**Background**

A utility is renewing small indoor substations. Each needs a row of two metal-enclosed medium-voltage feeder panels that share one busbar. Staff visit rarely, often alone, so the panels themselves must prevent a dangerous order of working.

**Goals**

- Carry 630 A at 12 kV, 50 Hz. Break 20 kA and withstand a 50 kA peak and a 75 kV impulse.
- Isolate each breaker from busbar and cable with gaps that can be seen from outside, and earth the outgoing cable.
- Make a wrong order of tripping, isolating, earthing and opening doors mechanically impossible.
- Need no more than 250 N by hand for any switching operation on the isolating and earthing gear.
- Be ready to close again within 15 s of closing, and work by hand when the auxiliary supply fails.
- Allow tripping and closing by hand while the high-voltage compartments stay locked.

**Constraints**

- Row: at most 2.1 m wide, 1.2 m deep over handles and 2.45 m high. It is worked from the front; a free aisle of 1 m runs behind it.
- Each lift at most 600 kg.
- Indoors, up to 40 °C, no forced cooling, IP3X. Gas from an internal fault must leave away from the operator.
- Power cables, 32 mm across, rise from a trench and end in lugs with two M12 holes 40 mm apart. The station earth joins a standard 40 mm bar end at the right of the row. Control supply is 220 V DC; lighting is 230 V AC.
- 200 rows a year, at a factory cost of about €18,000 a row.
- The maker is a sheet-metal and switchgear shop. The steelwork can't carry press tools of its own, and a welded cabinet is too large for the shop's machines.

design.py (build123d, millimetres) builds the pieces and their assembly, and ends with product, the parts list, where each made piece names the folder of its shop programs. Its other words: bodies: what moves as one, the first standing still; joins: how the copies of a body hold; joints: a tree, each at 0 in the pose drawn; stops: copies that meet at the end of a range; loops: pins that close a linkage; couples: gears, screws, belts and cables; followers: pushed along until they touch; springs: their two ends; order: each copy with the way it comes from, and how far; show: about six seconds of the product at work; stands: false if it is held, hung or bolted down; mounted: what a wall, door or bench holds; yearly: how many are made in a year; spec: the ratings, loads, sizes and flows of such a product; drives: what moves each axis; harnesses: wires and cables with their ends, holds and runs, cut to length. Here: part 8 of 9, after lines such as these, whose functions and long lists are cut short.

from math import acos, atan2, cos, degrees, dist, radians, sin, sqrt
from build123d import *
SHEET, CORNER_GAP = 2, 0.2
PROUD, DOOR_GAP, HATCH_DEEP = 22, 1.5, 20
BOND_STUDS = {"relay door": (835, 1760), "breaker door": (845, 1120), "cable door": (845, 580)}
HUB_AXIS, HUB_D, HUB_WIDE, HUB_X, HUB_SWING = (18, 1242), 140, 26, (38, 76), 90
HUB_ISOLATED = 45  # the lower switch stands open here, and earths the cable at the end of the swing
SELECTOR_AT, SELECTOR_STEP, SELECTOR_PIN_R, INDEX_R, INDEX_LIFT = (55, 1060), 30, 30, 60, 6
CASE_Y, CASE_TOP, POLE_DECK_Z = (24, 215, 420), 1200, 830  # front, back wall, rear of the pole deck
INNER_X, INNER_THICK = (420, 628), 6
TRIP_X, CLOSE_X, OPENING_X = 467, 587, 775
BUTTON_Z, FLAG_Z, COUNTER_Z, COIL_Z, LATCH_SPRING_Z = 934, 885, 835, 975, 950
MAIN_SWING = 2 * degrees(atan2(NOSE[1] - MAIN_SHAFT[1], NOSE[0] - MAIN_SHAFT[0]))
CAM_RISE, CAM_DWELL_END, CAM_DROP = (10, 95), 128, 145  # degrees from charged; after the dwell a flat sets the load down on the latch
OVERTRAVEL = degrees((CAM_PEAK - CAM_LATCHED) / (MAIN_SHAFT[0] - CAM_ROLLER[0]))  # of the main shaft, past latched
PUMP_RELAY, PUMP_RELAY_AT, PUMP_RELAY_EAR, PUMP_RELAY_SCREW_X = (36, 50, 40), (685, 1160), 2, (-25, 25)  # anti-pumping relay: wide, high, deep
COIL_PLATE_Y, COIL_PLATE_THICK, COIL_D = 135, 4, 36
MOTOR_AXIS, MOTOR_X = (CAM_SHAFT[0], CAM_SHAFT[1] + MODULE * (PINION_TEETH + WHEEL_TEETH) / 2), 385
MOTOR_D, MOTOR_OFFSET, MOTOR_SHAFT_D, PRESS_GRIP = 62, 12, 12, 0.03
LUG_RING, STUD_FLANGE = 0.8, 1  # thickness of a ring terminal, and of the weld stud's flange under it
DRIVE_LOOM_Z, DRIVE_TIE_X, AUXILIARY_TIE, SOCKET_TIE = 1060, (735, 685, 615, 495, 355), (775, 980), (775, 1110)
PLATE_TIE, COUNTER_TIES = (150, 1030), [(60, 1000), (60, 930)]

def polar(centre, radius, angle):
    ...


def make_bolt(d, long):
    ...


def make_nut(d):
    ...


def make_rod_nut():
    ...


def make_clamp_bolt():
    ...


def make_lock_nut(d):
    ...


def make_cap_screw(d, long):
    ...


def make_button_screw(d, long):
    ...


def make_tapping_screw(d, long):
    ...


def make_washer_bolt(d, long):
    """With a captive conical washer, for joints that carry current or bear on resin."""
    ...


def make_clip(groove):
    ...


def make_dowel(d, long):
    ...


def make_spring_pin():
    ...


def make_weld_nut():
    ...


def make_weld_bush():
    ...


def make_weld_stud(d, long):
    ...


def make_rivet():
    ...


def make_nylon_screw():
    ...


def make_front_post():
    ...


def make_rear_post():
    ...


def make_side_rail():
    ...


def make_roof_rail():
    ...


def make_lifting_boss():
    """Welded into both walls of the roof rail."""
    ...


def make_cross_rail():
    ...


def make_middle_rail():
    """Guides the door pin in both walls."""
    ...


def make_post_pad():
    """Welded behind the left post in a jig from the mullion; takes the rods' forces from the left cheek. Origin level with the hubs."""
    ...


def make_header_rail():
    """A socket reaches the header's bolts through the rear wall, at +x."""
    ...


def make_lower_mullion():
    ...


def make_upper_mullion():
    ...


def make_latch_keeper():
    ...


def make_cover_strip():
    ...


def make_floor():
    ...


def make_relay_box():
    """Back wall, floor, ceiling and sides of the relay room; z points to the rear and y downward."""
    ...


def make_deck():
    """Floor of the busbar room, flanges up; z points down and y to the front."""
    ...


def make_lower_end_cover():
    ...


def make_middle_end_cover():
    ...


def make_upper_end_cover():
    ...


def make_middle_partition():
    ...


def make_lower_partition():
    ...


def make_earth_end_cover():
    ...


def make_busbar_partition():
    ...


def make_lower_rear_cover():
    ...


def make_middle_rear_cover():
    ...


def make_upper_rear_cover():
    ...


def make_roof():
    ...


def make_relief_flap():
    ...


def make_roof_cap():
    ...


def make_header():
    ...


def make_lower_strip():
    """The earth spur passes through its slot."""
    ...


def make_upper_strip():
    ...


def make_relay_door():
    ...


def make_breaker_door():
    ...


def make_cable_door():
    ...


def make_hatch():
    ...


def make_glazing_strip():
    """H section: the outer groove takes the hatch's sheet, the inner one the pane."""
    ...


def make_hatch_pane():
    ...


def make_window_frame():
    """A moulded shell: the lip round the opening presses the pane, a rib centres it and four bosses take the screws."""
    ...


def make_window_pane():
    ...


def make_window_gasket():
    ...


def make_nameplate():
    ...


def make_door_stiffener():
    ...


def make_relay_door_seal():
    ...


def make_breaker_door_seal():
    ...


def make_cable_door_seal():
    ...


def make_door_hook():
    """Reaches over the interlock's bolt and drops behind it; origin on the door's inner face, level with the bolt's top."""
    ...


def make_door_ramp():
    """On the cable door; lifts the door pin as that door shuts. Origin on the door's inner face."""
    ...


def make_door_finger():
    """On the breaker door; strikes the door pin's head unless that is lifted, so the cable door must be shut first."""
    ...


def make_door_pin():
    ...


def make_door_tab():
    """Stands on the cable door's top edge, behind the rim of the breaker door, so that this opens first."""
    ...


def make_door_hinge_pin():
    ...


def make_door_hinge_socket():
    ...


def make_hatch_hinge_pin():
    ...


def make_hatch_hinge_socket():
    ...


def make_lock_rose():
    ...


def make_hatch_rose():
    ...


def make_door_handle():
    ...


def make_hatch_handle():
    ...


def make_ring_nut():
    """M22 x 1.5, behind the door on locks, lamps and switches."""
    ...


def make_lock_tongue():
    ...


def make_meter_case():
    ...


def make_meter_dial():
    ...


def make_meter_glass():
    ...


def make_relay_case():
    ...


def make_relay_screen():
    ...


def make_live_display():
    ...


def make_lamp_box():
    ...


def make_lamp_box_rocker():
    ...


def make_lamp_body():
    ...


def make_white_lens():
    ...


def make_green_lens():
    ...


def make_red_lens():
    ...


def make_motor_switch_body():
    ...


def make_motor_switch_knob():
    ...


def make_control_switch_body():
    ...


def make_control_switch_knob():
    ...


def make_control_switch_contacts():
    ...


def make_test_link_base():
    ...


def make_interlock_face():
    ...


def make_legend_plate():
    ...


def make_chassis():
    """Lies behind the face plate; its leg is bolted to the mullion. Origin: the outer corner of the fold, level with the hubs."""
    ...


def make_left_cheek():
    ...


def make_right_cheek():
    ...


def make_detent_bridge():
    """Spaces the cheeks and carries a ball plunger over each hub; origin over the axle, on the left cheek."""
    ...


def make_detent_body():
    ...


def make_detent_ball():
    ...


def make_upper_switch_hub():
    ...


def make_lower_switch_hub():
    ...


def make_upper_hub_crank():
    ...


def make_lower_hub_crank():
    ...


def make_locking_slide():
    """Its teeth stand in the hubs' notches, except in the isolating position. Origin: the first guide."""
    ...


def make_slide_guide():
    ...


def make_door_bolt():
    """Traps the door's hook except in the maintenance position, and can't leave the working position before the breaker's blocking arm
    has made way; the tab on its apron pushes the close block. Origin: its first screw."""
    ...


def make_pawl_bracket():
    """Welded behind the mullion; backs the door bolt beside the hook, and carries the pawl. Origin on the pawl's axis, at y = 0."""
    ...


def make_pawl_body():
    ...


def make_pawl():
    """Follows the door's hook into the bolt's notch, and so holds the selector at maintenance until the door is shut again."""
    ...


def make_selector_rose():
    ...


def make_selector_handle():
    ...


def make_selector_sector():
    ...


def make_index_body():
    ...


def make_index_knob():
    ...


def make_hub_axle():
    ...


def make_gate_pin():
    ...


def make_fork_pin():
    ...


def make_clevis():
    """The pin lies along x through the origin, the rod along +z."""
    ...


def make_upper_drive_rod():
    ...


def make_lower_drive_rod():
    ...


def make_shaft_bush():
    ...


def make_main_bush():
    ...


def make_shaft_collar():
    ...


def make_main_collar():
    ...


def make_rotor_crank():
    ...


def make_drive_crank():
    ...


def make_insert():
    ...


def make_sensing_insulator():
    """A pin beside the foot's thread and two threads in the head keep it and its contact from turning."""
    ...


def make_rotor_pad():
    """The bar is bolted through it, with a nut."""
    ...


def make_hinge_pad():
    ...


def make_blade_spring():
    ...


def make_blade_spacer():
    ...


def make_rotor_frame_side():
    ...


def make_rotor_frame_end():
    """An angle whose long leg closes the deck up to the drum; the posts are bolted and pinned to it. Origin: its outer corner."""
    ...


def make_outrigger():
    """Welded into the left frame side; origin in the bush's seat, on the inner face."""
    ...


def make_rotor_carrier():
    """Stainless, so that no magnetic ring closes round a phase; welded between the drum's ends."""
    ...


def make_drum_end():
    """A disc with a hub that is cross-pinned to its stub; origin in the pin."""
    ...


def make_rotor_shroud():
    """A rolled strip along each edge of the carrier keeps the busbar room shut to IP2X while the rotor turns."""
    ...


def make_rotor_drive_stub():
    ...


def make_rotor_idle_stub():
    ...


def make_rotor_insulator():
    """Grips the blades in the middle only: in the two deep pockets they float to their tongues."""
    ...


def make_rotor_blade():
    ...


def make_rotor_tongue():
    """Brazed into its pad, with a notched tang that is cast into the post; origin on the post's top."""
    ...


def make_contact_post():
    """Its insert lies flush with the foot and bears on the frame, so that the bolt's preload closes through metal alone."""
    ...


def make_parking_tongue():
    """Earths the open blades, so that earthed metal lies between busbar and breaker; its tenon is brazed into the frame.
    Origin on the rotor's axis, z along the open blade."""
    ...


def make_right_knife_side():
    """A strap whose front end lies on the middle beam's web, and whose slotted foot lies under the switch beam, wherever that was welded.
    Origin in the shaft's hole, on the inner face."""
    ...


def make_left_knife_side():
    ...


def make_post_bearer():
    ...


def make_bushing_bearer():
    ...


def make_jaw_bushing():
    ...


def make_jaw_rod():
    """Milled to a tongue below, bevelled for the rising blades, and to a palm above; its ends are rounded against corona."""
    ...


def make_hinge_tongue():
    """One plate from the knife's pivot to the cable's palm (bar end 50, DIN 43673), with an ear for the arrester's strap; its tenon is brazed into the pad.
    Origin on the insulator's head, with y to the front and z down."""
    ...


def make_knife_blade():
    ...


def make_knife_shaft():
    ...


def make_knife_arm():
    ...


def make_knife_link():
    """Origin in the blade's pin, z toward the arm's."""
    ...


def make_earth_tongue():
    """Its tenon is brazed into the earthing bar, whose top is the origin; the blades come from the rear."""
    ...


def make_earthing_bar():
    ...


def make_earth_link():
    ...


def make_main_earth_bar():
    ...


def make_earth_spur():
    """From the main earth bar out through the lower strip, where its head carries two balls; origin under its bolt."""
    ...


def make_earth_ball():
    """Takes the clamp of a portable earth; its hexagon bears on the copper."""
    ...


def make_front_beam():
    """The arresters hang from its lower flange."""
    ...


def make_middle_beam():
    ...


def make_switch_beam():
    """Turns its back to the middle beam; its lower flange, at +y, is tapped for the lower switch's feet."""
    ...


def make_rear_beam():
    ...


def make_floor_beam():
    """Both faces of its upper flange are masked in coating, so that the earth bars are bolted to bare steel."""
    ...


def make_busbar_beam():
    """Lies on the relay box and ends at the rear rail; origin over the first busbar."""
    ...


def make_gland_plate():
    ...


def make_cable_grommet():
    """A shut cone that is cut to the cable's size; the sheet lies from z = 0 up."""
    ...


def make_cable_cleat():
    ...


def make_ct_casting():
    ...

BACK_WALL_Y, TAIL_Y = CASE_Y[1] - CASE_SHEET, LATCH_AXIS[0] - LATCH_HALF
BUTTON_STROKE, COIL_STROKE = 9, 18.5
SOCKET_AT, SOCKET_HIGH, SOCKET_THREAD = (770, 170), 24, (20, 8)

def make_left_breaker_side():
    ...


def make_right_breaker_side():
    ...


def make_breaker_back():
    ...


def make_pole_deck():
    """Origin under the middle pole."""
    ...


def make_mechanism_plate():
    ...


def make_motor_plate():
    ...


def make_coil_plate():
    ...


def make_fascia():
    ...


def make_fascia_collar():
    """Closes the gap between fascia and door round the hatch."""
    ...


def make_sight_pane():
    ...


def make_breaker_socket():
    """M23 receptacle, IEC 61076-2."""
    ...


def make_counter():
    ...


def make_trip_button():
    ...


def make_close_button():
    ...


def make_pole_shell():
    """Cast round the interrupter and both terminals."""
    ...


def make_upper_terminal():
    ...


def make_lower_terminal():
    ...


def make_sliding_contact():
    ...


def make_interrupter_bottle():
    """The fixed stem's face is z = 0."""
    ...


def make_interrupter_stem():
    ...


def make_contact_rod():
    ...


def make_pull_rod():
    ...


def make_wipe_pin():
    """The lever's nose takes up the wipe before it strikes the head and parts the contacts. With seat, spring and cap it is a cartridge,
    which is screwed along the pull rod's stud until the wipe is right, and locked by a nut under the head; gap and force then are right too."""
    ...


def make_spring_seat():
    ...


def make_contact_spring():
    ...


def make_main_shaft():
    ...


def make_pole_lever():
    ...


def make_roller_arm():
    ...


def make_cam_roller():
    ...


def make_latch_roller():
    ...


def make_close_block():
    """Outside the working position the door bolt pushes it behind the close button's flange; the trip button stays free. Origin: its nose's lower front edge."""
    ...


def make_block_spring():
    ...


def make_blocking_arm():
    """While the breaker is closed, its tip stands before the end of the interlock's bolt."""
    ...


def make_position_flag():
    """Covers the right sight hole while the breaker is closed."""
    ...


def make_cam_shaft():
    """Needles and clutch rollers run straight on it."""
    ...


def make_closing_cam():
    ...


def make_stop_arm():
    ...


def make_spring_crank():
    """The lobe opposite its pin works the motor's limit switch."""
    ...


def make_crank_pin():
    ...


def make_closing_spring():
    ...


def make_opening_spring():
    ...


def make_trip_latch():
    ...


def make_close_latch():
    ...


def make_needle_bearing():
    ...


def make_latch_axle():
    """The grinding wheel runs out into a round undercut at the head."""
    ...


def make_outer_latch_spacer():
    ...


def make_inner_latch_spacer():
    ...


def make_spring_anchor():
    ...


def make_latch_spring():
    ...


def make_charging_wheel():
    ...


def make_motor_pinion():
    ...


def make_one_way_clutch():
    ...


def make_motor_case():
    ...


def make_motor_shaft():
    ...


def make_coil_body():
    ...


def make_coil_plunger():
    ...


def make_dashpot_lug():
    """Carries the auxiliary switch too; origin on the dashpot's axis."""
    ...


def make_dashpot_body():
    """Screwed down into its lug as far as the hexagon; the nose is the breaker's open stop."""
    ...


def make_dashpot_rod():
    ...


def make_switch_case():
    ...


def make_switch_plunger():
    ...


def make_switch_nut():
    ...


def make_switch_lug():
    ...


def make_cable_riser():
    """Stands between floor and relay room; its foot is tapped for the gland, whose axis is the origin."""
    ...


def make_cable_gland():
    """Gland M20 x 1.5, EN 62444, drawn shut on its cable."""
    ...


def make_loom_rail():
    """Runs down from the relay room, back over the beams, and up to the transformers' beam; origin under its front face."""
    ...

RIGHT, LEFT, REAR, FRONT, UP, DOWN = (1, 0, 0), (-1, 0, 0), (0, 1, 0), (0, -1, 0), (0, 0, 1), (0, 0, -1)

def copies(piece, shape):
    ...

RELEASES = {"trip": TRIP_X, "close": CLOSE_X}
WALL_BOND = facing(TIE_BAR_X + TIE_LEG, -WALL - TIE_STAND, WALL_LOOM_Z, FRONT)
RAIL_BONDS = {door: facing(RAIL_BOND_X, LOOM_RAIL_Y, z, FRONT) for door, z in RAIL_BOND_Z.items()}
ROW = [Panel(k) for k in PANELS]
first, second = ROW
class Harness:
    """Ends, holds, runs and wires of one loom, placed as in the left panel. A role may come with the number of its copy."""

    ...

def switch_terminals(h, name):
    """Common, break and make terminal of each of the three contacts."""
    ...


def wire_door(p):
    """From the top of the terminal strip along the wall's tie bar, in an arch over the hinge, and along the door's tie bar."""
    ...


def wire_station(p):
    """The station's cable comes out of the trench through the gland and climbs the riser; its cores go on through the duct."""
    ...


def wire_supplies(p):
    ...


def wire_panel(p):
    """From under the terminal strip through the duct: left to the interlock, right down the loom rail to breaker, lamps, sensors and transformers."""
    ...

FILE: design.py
def wire_breaker(p):
    """From the socket along the back wall of the drive."""
    h, wall = Harness(p, "Breaker loom", "close button"), BACK_WALL_Y
    h.terminals("socket", "Breaker socket", [(*polar(SOCKET_AT, 6.5, 30 * k), CASE_TOP - SOCKET_THREAD[1]) for k in range(12)], DOWN, "solder")
    for name in ("auxiliary", "limit"):
        switch_terminals(h, name)
    for name, x in RELEASES.items():
        h.end(name, f"{name} coil", "lead", (x, COIL_PLATE_Y - 15, COIL_Z + COIL_D / 2), UP, row=RIGHT, pitch=4)
    h.end("motor", "Motor case", "lead", (MOTOR_X - 85, MOTOR_AXIS[0], MOTOR_AXIS[1] + MOTOR_OFFSET + MOTOR_D / 2), UP, row=RIGHT, pitch=4)
    h.end("counter", "Counter", "lead", (TRIP_X - 11, CASE_Y[0] + 7, COUNTER_Z + 7), UP, row=REAR, pitch=4)
    (x, z), (_, high, deep) = PUMP_RELAY_AT, PUMP_RELAY  # its terminals: coil, make contact, break contact
    h.terminals("antipump", "Antipump relay", [(x + across, wall - deep + off, z - high / 2) for across in (-11, 0, 11) for off in (10, 22)], DOWN)
    h.trunk("k", "Breaker back", LEFT, [(x, wall - off, DRIVE_LOOM_Z) for x, off in zip(DRIVE_TIE_X, (6.5, 6, 5, 4.5, 3))])
    h.trunk("a", "Breaker back", DOWN, [(AUXILIARY_TIE[0], wall - 5, AUXILIARY_TIE[1])])
    h.trunk("c", "Mechanism plate", DOWN, [(INNER_X[0] + INNER_THICK + 3, *spot) for spot in COUNTER_TIES])
    h.trunk("s", "Breaker back", DOWN, [(SOCKET_TIE[0], wall - 6, SOCKET_TIE[1])])
    for n, (letter, off) in enumerate((("l", 3), ("r", 6))):
        h.trunk(letter, ("Mechanism plate", n), FRONT, [(INNER_X[n] + INNER_THICK + off, *PLATE_TIE)])
    h.run("socket", 92, "s1")
    h.run("s1", 74, "k1")
    h.run("k2", 90, "r1")
    h.run("k2", 85, "antipump")
    h.run("r1", 100, "limit")
    h.run("k4", 106, "l1")
    h.run("l1", 112, "c1")
    h.branches("k1", a1=105)
    h.branches("k3", close=135)
    h.branches("k4", trip=140)
    h.run("k5", 190, "motor", cover="grey sleeve")
    h.branches("a1", auxiliary=150)
    h.run("c2", 120, (INNER_X[0] + INNER_THICK + 4, COUNTER_TIES[1][0], FLAG_Z - 3), (TRIP_X - 12, CASE_Y[0] + 7, FLAG_Z - 3), "counter", dressed=True)
    # A close command that outlasts the spring's release picks up the anti-pumping relay, which holds itself on that command and keeps the close coil cut off until it ends.
    for net, pins in (("TRIP", "socket.1 auxiliary.1"), ("TRIP coil", "auxiliary.2 trip.1"), ("KM-", "trip.2 socket.8 antipump.2"),
                      ("CLOSE freed", "socket.2 antipump.3 limit.1"), ("CLOSE spent", "antipump.1 limit.2 antipump.4"), ("CLOSE charged", "limit.3 antipump.5"), ("CLOSE once", "antipump.6 auxiliary.4"),
                      ("CLOSE coil", "close.1 auxiliary.6 counter.1"), ("KM-", "close.2 socket.10 counter.2"),
                      ("KM+", "socket.7 auxiliary.7 limit.7"), ("CLOSED", "auxiliary.8 socket.3"), ("OPEN", "auxiliary.9 socket.4"), ("CHARGED", "limit.9 socket.5"),
                      ("MOTOR", "socket.6 limit.4"), ("MOTOR running", "limit.5 motor.1"), ("HM-", "motor.2 socket.9")):
        h.chain(net, *pins.split())


def wire_bonds(p):
    for (door, (x, z)), long in zip(BOND_STUDS.items(), (350, 270, 330)):
        h = Harness(p, f"Bond of the {door}", f"@{door}")
        h.end("door", f"{door} earth stud", "ring M6", (x, SHEET + STUD_FLANGE - PROUD, z), DOWN, row=REAR)
        if door in RAIL_BONDS:
            h.end("frame", f"{door} earth screw", "ring M5", tuple(RAIL_BONDS[door].position), DOWN, row=FRONT)
        else:
            h.end("frame", "wall earth stud", "ring M6", tuple((WALL_BOND * Pos(0, 0, STUD_FLANGE)).position), DOWN, row=FRONT)
        h.run("frame", long, "door")
        h.wires.append(["PE", "frame.1", "door.1", "4 mm2 flex green-yellow", 0])


for p in ROW:
    for wire in (wire_breaker, wire_station, wire_supplies, wire_panel, wire_door, wire_bonds):
        wire(p)

SHOW = [{"move": first.pose(left) | second.pose(right), "seconds": seconds} for left, right, seconds in (
    ({"hatch handle": 90}, {"relay door handle": 90}, 0.4),
    ({"hatch": 100}, {"relay door": 100}, 0.8),
    ({"trip button": BUTTON_STROKE}, {"control switch": 45, "trip coil": COIL_STROKE}, 0.3),
    ({"breaker": MAIN_SWING, "index knob": INDEX_LIFT}, {"breaker": MAIN_SWING}, 0.3),
    ({"selector": SELECTOR_STEP, "hatch": 0}, {"control switch": -45, "close coil": COIL_STROKE}, 0.6),
    ({"lower hub": HUB_ISOLATED}, {"charging": CAM_RISE[0]}, 0.7),
    ({"upper hub": HUB_SWING}, {"charging": CAM_RISE[1], "breaker": -OVERTRAVEL}, 0.8),
    ({"lower hub": HUB_SWING, "hatch handle": 0}, {"charging": CAM_DWELL_END + 2, "trip coil": 0, "control switch": 0}, 0.6),
    ({"selector": 2 * SELECTOR_STEP, "breaker door handle": 90, "cable door handle": 90}, {"charging": CAM_DROP, "breaker": 0}, 0.5),
    ({"breaker door": 90}, {"charging": 360, "relay door": 0}, 1.2),
    ({"cable door": 90}, {"close coil": 0, "relay door handle": 0}, 1))]

if __name__ == "__main__":
    assembly = Compound(children=[
        *copies("Front post", make_front_post()),  # Front post
        *copies("Rear post", make_rear_post()),  # Rear post
        *copies("Lifting boss", make_lifting_boss()),  # Lifting boss
        *copies("Side rail", make_side_rail()),  # Side rail
        *copies("Roof rail", make_roof_rail()),  # Roof rail
        *copies("Cross rail", make_cross_rail()),  # Cross rail
        *copies("Middle rail", make_middle_rail()),  # Middle rail
        *copies("Header rail", make_header_rail()),  # Header rail
        *copies("Lower mullion", make_lower_mullion()),  # Lower mullion
        *copies("Upper mullion", make_upper_mullion()),  # Upper mullion
        *copies("Post pad", make_post_pad()),  # Post pad
        *copies("Pawl bracket", make_pawl_bracket()),  # Pawl bracket
        *copies("Loom rail", make_loom_rail()),  # Loom rail
        *copies("Cable riser", make_cable_riser()),  # Cable riser
        *copies("Cable gland", make_cable_gland()),  # Cable gland
        *copies("Latch keeper", make_latch_keeper()),  # Latch keeper
        *copies("Floor", make_floor()),  # Floor
        *copies("Relay box", make_relay_box()),  # Relay box
        *copies("Deck", make_deck()),  # Deck
        *copies("Lower strip", make_lower_strip()),  # Lower strip
        *copies("Upper strip", make_upper_strip()),  # Upper strip
        *copies("Lower partition", make_lower_partition()),  # Lower partition
        *copies("Lower end cover", make_lower_end_cover()),  # Lower end cover
        *copies("Tapping screw 6.3x16", make_tapping_screw(6.3, 16)),  # Tapping screw 6.3x16
        *copies("Cover strip", make_cover_strip()),  # Cover strip
        *copies("Earth end cover", make_earth_end_cover()),  # Earth end cover
        *copies("Middle partition", make_middle_partition()),  # Middle partition
        *copies("Middle end cover", make_middle_end_cover()),  # Middle end cover
        *copies("Busbar partition", make_busbar_partition()),  # Busbar partition
        *copies("Upper end cover", make_upper_end_cover()),  # Upper end cover
        *copies("Lower rear cover", make_lower_rear_cover()),  # Lower rear cover
        *copies("Middle rear cover", make_middle_rear_cover()),  # Middle rear cover
        *copies("Upper rear cover", make_upper_rear_cover()),  # Upper rear cover
        *copies("Roof", make_roof()),  # Roof
        *copies("Roof screw", make_button_screw(12, 20)),  # Roof screw
        *copies("Roof cap", make_roof_cap()),  # Roof cap
        *copies("Relief flap", make_relief_flap()),  # Relief flap
        *copies("Nylon screw", make_nylon_screw()),  # Nylon screw
        *copies("Header", make_header()),  # Header
        *copies("Weld bush", make_weld_bush()),  # Weld bush
        *copies("Bolt M6x16", make_bolt(6, 16)),  # Bolt M6x16
        *copies("Relay door", make_relay_door()),  # Relay door
        *copies("Door hinge pin", make_door_hinge_pin()),  # Door hinge pin
        *copies("Door hinge socket", make_door_hinge_socket()),  # Door hinge socket
        *copies("Lock rose", make_lock_rose()),  # Lock rose
        *copies("Ring nut", make_ring_nut()),  # Ring nut
        *copies("Door handle", make_door_handle()),  # Door handle
        *copies("Lock tongue", make_lock_tongue()),  # Lock tongue
        *copies("Button screw M5x10", make_button_screw(5, 10)),  # Button screw M5x10
        *copies("Relay door seal", make_relay_door_seal()),  # Relay door seal
        *copies("Door stiffener", make_door_stiffener()),  # Door stiffener
        *copies("Weld stud M6x16", make_weld_stud(6, 16)),  # Weld stud M6x16
        *copies("Nut M6", make_nut(6)),  # Nut M6
        *copies("Breaker door", make_breaker_door()),  # Breaker door
        *copies("Breaker door seal", make_breaker_door_seal()),  # Breaker door seal
        *copies("Cable door", make_cable_door()),  # Cable door
        *copies("Cable door seal", make_cable_door_seal()),  # Cable door seal
        *copies("Hatch", make_hatch()),  # Hatch
        *copies("Hatch hinge pin", make_hatch_hinge_pin()),  # Hatch hinge pin
        *copies("Hatch hinge socket", make_hatch_hinge_socket()),  # Hatch hinge socket
        *copies("Hatch rose", make_hatch_rose()),  # Hatch rose
        *copies("Hatch handle", make_hatch_handle()),  # Hatch handle
        *copies("Window gasket", make_window_gasket()),  # Window gasket
        *copies("Window pane", make_window_pane()),  # Window pane
        *copies("Window frame", make_window_frame()),  # Window frame
        *copies("Tapping screw 4.2x9.5", make_tapping_screw(4.2, 9.5)),  # Tapping screw 4.2x9.5
        *copies("Lamp box", make_lamp_box()),  # Lamp box
        *copies("Lamp box rocker", make_lamp_box_rocker()),  # Lamp box rocker
        *copies("Glazing strip", make_glazing_strip()),  # Glazing strip
        *copies("Hatch pane", make_hatch_pane()),  # Hatch pane
        *copies("Nameplate", make_nameplate()),  # Nameplate
        *copies("Rivet", make_rivet()),  # Rivet
        *copies("Door hook", make_door_hook()),  # Door hook
        *copies("Door pin", make_door_pin()),  # Door pin
        *copies("Door ramp", make_door_ramp()),  # Door ramp
        *copies("Door finger", make_door_finger()),  # Door finger
        *copies("Door tab", make_door_tab()),  # Door tab
        *copies("Meter case", make_meter_case()),  # Meter case
        *copies("Meter dial", make_meter_dial()),  # Meter dial
        *copies("Meter glass", make_meter_glass()),  # Meter glass
        *copies("Relay case", make_relay_case()),  # Relay case
        *copies("Relay screen", make_relay_screen()),  # Relay screen
        *copies("Live display", make_live_display()),  # Live display
        *copies("Lamp body", make_lamp_body()),  # Lamp body
        *copies("White lens", make_white_lens()),  # White lens
        *copies("Green lens", make_green_lens()),  # Green lens
        *copies("Red lens", make_red_lens()),  # Red lens
        *copies("Motor switch body", make_motor_switch_body()),  # Motor switch body
        *copies("Motor switch knob", make_motor_switch_knob()),  # Motor switch knob
        *copies("Control switch body", make_control_switch_body()),  # Control switch body
        *copies("Control switch knob", make_control_switch_knob()),  # Control switch knob
        *copies("Control switch contacts", make_control_switch_contacts()),  # Control switch contacts
        *copies("Test link base", make_test_link_base()),  # Test link base
        *copies("Nut M8", make_nut(8)),  # Nut M8
        *copies("Front beam", make_front_beam()),  # Front beam
        *copies("Middle beam", make_middle_beam()),  # Middle beam
        *copies("Switch beam", make_switch_beam()),  # Switch beam
        *copies("Rear beam", make_rear_beam()),  # Rear beam
        *copies("Floor beam", make_floor_beam()),  # Floor beam
        *copies("Busbar beam", make_busbar_beam()),  # Busbar beam
        *copies("Gland plate", make_gland_plate()),  # Gland plate
        *copies("Cable grommet", make_cable_grommet()),  # Cable grommet
        *copies("Button screw M5x6", make_button_screw(5, 6)),  # Button screw M5x6
        *copies("Cable cleat", make_cable_cleat()),  # Cable cleat
        *copies("Nut M10", make_nut(10)),  # Nut M10
        *copies("Main earth bar", make_main_earth_bar()),  # Main earth bar
        *copies("Earthing bar", make_earthing_bar()),  # Earthing bar
        *copies("Earth tongue", make_earth_tongue()),  # Earth tongue

        *copies("Earth link", make_earth_link()),  # Earth link
        *copies("Earth spur", make_earth_spur()),  # Earth spur
        *copies("Earth ball", make_earth_ball()),  # Earth ball
        *copies("Washer bolt M12x30", make_washer_bolt(12, 30)),  # Washer bolt M12x30
        *copies("Nut M12", make_nut(12)),  # Nut M12
        *copies("Bolt M8x16", make_bolt(8, 16)),  # Bolt M8x16
        *copies("Weld nut", make_weld_nut()),  # Weld nut
        *copies("Rotor frame side", make_rotor_frame_side()),  # Rotor frame side
        *copies("Shaft bush", make_shaft_bush()),  # Shaft bush
        *copies("Left knife side", make_left_knife_side()),  # Left knife side
        *copies("Right knife side", make_right_knife_side()),  # Right knife side
        *copies("Rotor frame end", make_rotor_frame_end()),  # Rotor frame end
        *copies("Rotor carrier", make_rotor_carrier()),  # Rotor carrier
        *copies("Rotor drive stub", make_rotor_drive_stub()),  # Rotor drive stub
        *copies("Rotor idle stub", make_rotor_idle_stub()),  # Rotor idle stub
        *copies("Drum end", make_drum_end()),  # Drum end
        *copies("Spring pin", make_spring_pin()),  # Spring pin
        *copies("Rotor shroud", make_rotor_shroud()),  # Rotor shroud
        *copies("Outrigger", make_outrigger()),  # Outrigger
        *copies("Parking tongue", make_parking_tongue()),  # Parking tongue
        *copies("Bolt M8x12", make_bolt(8, 12)),  # Bolt M8x12
        *copies("Rotor insulator", make_rotor_insulator()),  # Rotor insulator
        *copies("Rotor blade", make_rotor_blade()),  # Rotor blade
        *copies("Washer bolt M6x20", make_washer_bolt(6, 20)),  # Washer bolt M6x20
        *copies("Clamp bolt", make_clamp_bolt()),  # Clamp bolt
        *copies("Blade spring", make_blade_spring()),  # Blade spring
        *copies("Lock nut M10", make_lock_nut(10)),  # Lock nut M10
        *copies("Blade spacer", make_blade_spacer()),  # Blade spacer
        *copies("Contact post", make_contact_post()),  # Contact post
        *copies("Rotor pad", make_rotor_pad()),  # Rotor pad
        *copies("Rotor tongue", make_rotor_tongue()),  # Rotor tongue
        *copies("Washer bolt M12x25", make_washer_bolt(12, 25)),  # Washer bolt M12x25
        *copies("Insert", make_insert()),  # Insert
        *copies("Post bearer", make_post_bearer()),  # Post bearer
        *copies("Bushing bearer", make_bushing_bearer()),  # Bushing bearer
        *copies("Knife shaft", make_knife_shaft()),  # Knife shaft
        *copies("Shaft collar", make_shaft_collar()),  # Shaft collar
        *copies("Washer bolt M8x16", make_washer_bolt(8, 16)),  # Washer bolt M8x16
        *copies("Jaw bushing", make_jaw_bushing()),  # Jaw bushing
        *copies("Jaw rod", make_jaw_rod()),  # Jaw rod
        *copies("Sensing insulator", make_sensing_insulator()),  # Sensing insulator
        *copies("Hinge pad", make_hinge_pad()),  # Hinge pad
        *copies("Hinge tongue", make_hinge_tongue()),  # Hinge tongue
        *copies("Washer bolt M8x30", make_washer_bolt(8, 30)),  # Washer bolt M8x30
        *copies("Knife blade", make_knife_blade()),  # Knife blade
        *copies("Knife arm", make_knife_arm()),  # Knife arm
        *copies("Knife link", make_knife_link()),  # Knife link
        *copies("Fork pin", make_fork_pin()),  # Fork pin
        *copies("Clip 8", make_clip(8)),  # Clip 8
        *copies("Dowel 10x30", make_dowel(10, 30)),  # Dowel 10x30
        *copies("Interlock face", make_interlock_face()),  # Interlock face
        *copies("Legend plate", make_legend_plate()),  # Legend plate
        *copies("Button screw M6x8", make_button_screw(6, 8)),  # Button screw M6x8
        *copies("Chassis", make_chassis()),  # Chassis
        *copies("Left cheek", make_left_cheek()),  # Left cheek
        *copies("Right cheek", make_right_cheek()),  # Right cheek
        *copies("Detent bridge", make_detent_bridge()),  # Detent bridge
        *copies("Hub axle", make_hub_axle()),  # Hub axle
        *copies("Clip 12", make_clip(12)),  # Clip 12
        *copies("Gate pin", make_gate_pin()),  # Gate pin
        *copies("Clip 9", make_clip(9)),  # Clip 9
        *copies("Locking slide", make_locking_slide()),  # Locking slide
        *copies("Slide guide", make_slide_guide()),  # Slide guide
        *copies("Bolt M8x20", make_bolt(8, 20)),  # Bolt M8x20
        *copies("Door bolt", make_door_bolt()),  # Door bolt
        *copies("Button screw M6x12", make_button_screw(6, 12)),  # Button screw M6x12
        *copies("Pawl body", make_pawl_body()),  # Pawl body
        *copies("Pawl", make_pawl()),  # Pawl
        *copies("Switch case", make_switch_case()),  # Switch case
        *copies("Switch plunger", make_switch_plunger()),  # Switch plunger
        *copies("Switch nut", make_switch_nut()),  # Switch nut
        *copies("Switch lug", make_switch_lug()),  # Switch lug
        *copies("Selector rose", make_selector_rose()),  # Selector rose
        *copies("Selector handle", make_selector_handle()),  # Selector handle
        *copies("Selector sector", make_selector_sector()),  # Selector sector
        *copies("Dowel 8x10", make_dowel(8, 10)),  # Dowel 8x10
        *copies("Index body", make_index_body()),  # Index body
        *copies("Index knob", make_index_knob()),  # Index knob
        *copies("Upper switch hub", make_upper_switch_hub()),  # Upper switch hub
        *copies("Upper hub crank", make_upper_hub_crank()),  # Upper hub crank
        *copies("Detent body", make_detent_body()),  # Detent body
        *copies("Detent ball", make_detent_ball()),  # Detent ball
        *copies("Rotor crank", make_rotor_crank()),  # Rotor crank
        *copies("Upper drive rod", make_upper_drive_rod()),  # Upper drive rod
        *copies("Clevis", make_clevis()),  # Clevis
        *copies("Rod nut", make_rod_nut()),  # Rod nut
        *copies("Lower switch hub", make_lower_switch_hub()),  # Lower switch hub
        *copies("Lower hub crank", make_lower_hub_crank()),  # Lower hub crank
        *copies("Drive crank", make_drive_crank()),  # Drive crank
        *copies("Lower drive rod", make_lower_drive_rod()),  # Lower drive rod
        *copies("Breaker back", make_breaker_back()),  # Breaker back
        *copies("Pole deck", make_pole_deck()),  # Pole deck
        *copies("Mechanism plate", make_mechanism_plate()),  # Mechanism plate
        *copies("Motor plate", make_motor_plate()),  # Motor plate
        *copies("Coil plate", make_coil_plate()),  # Coil plate
        *copies("Left breaker side", make_left_breaker_side()),  # Left breaker side
        *copies("Washer bolt M10x20", make_washer_bolt(10, 20)),  # Washer bolt M10x20
        *copies("Right breaker side", make_right_breaker_side()),  # Right breaker side
        *copies("Fascia", make_fascia()),  # Fascia
        *copies("Fascia collar", make_fascia_collar()),  # Fascia collar
        *copies("Sight pane", make_sight_pane()),  # Sight pane
        *copies("Breaker socket", make_breaker_socket()),  # Breaker socket
        *copies("Counter", make_counter()),  # Counter
        *copies("Main bush", make_main_bush()),  # Main bush
        *copies("Main shaft", make_main_shaft()),  # Main shaft
        *copies("Main collar", make_main_collar()),  # Main collar
        *copies("Dowel 10x45", make_dowel(10, 45)),  # Dowel 10x45
        *copies("Blocking arm", make_blocking_arm()),  # Blocking arm
        *copies("Close block", make_close_block()),  # Close block
        *copies("Block spring", make_block_spring()),  # Block spring
        *copies("Position flag", make_position_flag()),  # Position flag
        *copies("Roller arm", make_roller_arm()),  # Roller arm
        *copies("Dowel 12x30", make_dowel(12, 30)),  # Dowel 12x30
        *copies("Cam roller", make_cam_roller()),  # Cam roller
        *copies("Latch roller", make_latch_roller()),  # Latch roller
        *copies("Cam shaft", make_cam_shaft()),  # Cam shaft
        *copies("Closing cam", make_closing_cam()),  # Closing cam
        *copies("Stop arm", make_stop_arm()),  # Stop arm
        *copies("Spring crank", make_spring_crank()),  # Spring crank
        *copies("Crank pin", make_crank_pin()),  # Crank pin
        *copies("Spring anchor", make_spring_anchor()),  # Spring anchor
        *copies("Closing spring", make_closing_spring()),  # Closing spring
        *copies("Opening spring", make_opening_spring()),  # Opening spring
        *copies("Charging wheel", make_charging_wheel()),  # Charging wheel
        *copies("One way clutch", make_one_way_clutch()),  # One way clutch
        *copies("Motor pinion", make_motor_pinion()),  # Motor pinion
        *copies("Motor shaft", make_motor_shaft()),  # Motor shaft
        *copies("Motor case", make_motor_case()),  # Motor case
        *copies("Bolt M5x12", make_bolt(5, 12)),  # Bolt M5x12
        *copies("Latch axle", make_latch_axle()),  # Latch axle
        *copies("Outer latch spacer", make_outer_latch_spacer()),  # Outer latch spacer
        *copies("Inner latch spacer", make_inner_latch_spacer()),  # Inner latch spacer
        *copies("Needle bearing", make_needle_bearing()),  # Needle bearing
        *copies("Trip latch", make_trip_latch()),  # Trip latch
        *copies("Latch spring", make_latch_spring()),  # Latch spring
        *copies("Trip button", make_trip_button()),  # Trip button
        *copies("Coil body", make_coil_body()),  # Coil body
        *copies("Coil plunger", make_coil_plunger()),  # Coil plunger
        *copies("Close latch", make_close_latch()),  # Close latch
        *copies("Close button", make_close_button()),  # Close button
        *copies("Dashpot lug", make_dashpot_lug()),  # Dashpot lug
        *copies("Dashpot body", make_dashpot_body()),  # Dashpot body
        *copies("Dashpot rod", make_dashpot_rod()),  # Dashpot rod
        *copies("Pole lever", make_pole_lever()),  # Pole lever
        *copies("Washer bolt M8x25", make_washer_bolt(8, 25)),  # Washer bolt M8x25
        *copies("Cap screw M10x50", make_cap_screw(10, 50)),  # Cap screw M10x50
        *copies("Pole shell", make_pole_shell()),  # Pole shell
        *copies("Lower terminal", make_lower_terminal()),  # Lower terminal
        *copies("Upper terminal", make_upper_terminal()),  # Upper terminal
        *copies("Sliding contact", make_sliding_contact()),  # Sliding contact
        *copies("Contact rod", make_contact_rod()),  # Contact rod
        *copies("Pull rod", make_pull_rod()),  # Pull rod
        *copies("Wipe pin", make_wipe_pin()),  # Wipe pin
        *copies("Spring seat", make_spring_seat()),  # Spring seat
        *copies("Contact spring", make_contact_spring()),  # Contact spring
        *copies("Interrupter bottle", make_interrupter_bottle()),  # Interrupter bottle
        *copies("Interrupter stem", make_interrupter_stem()),  # Interrupter stem
        *copies("CT casting", make_ct_casting()),  # CT casting
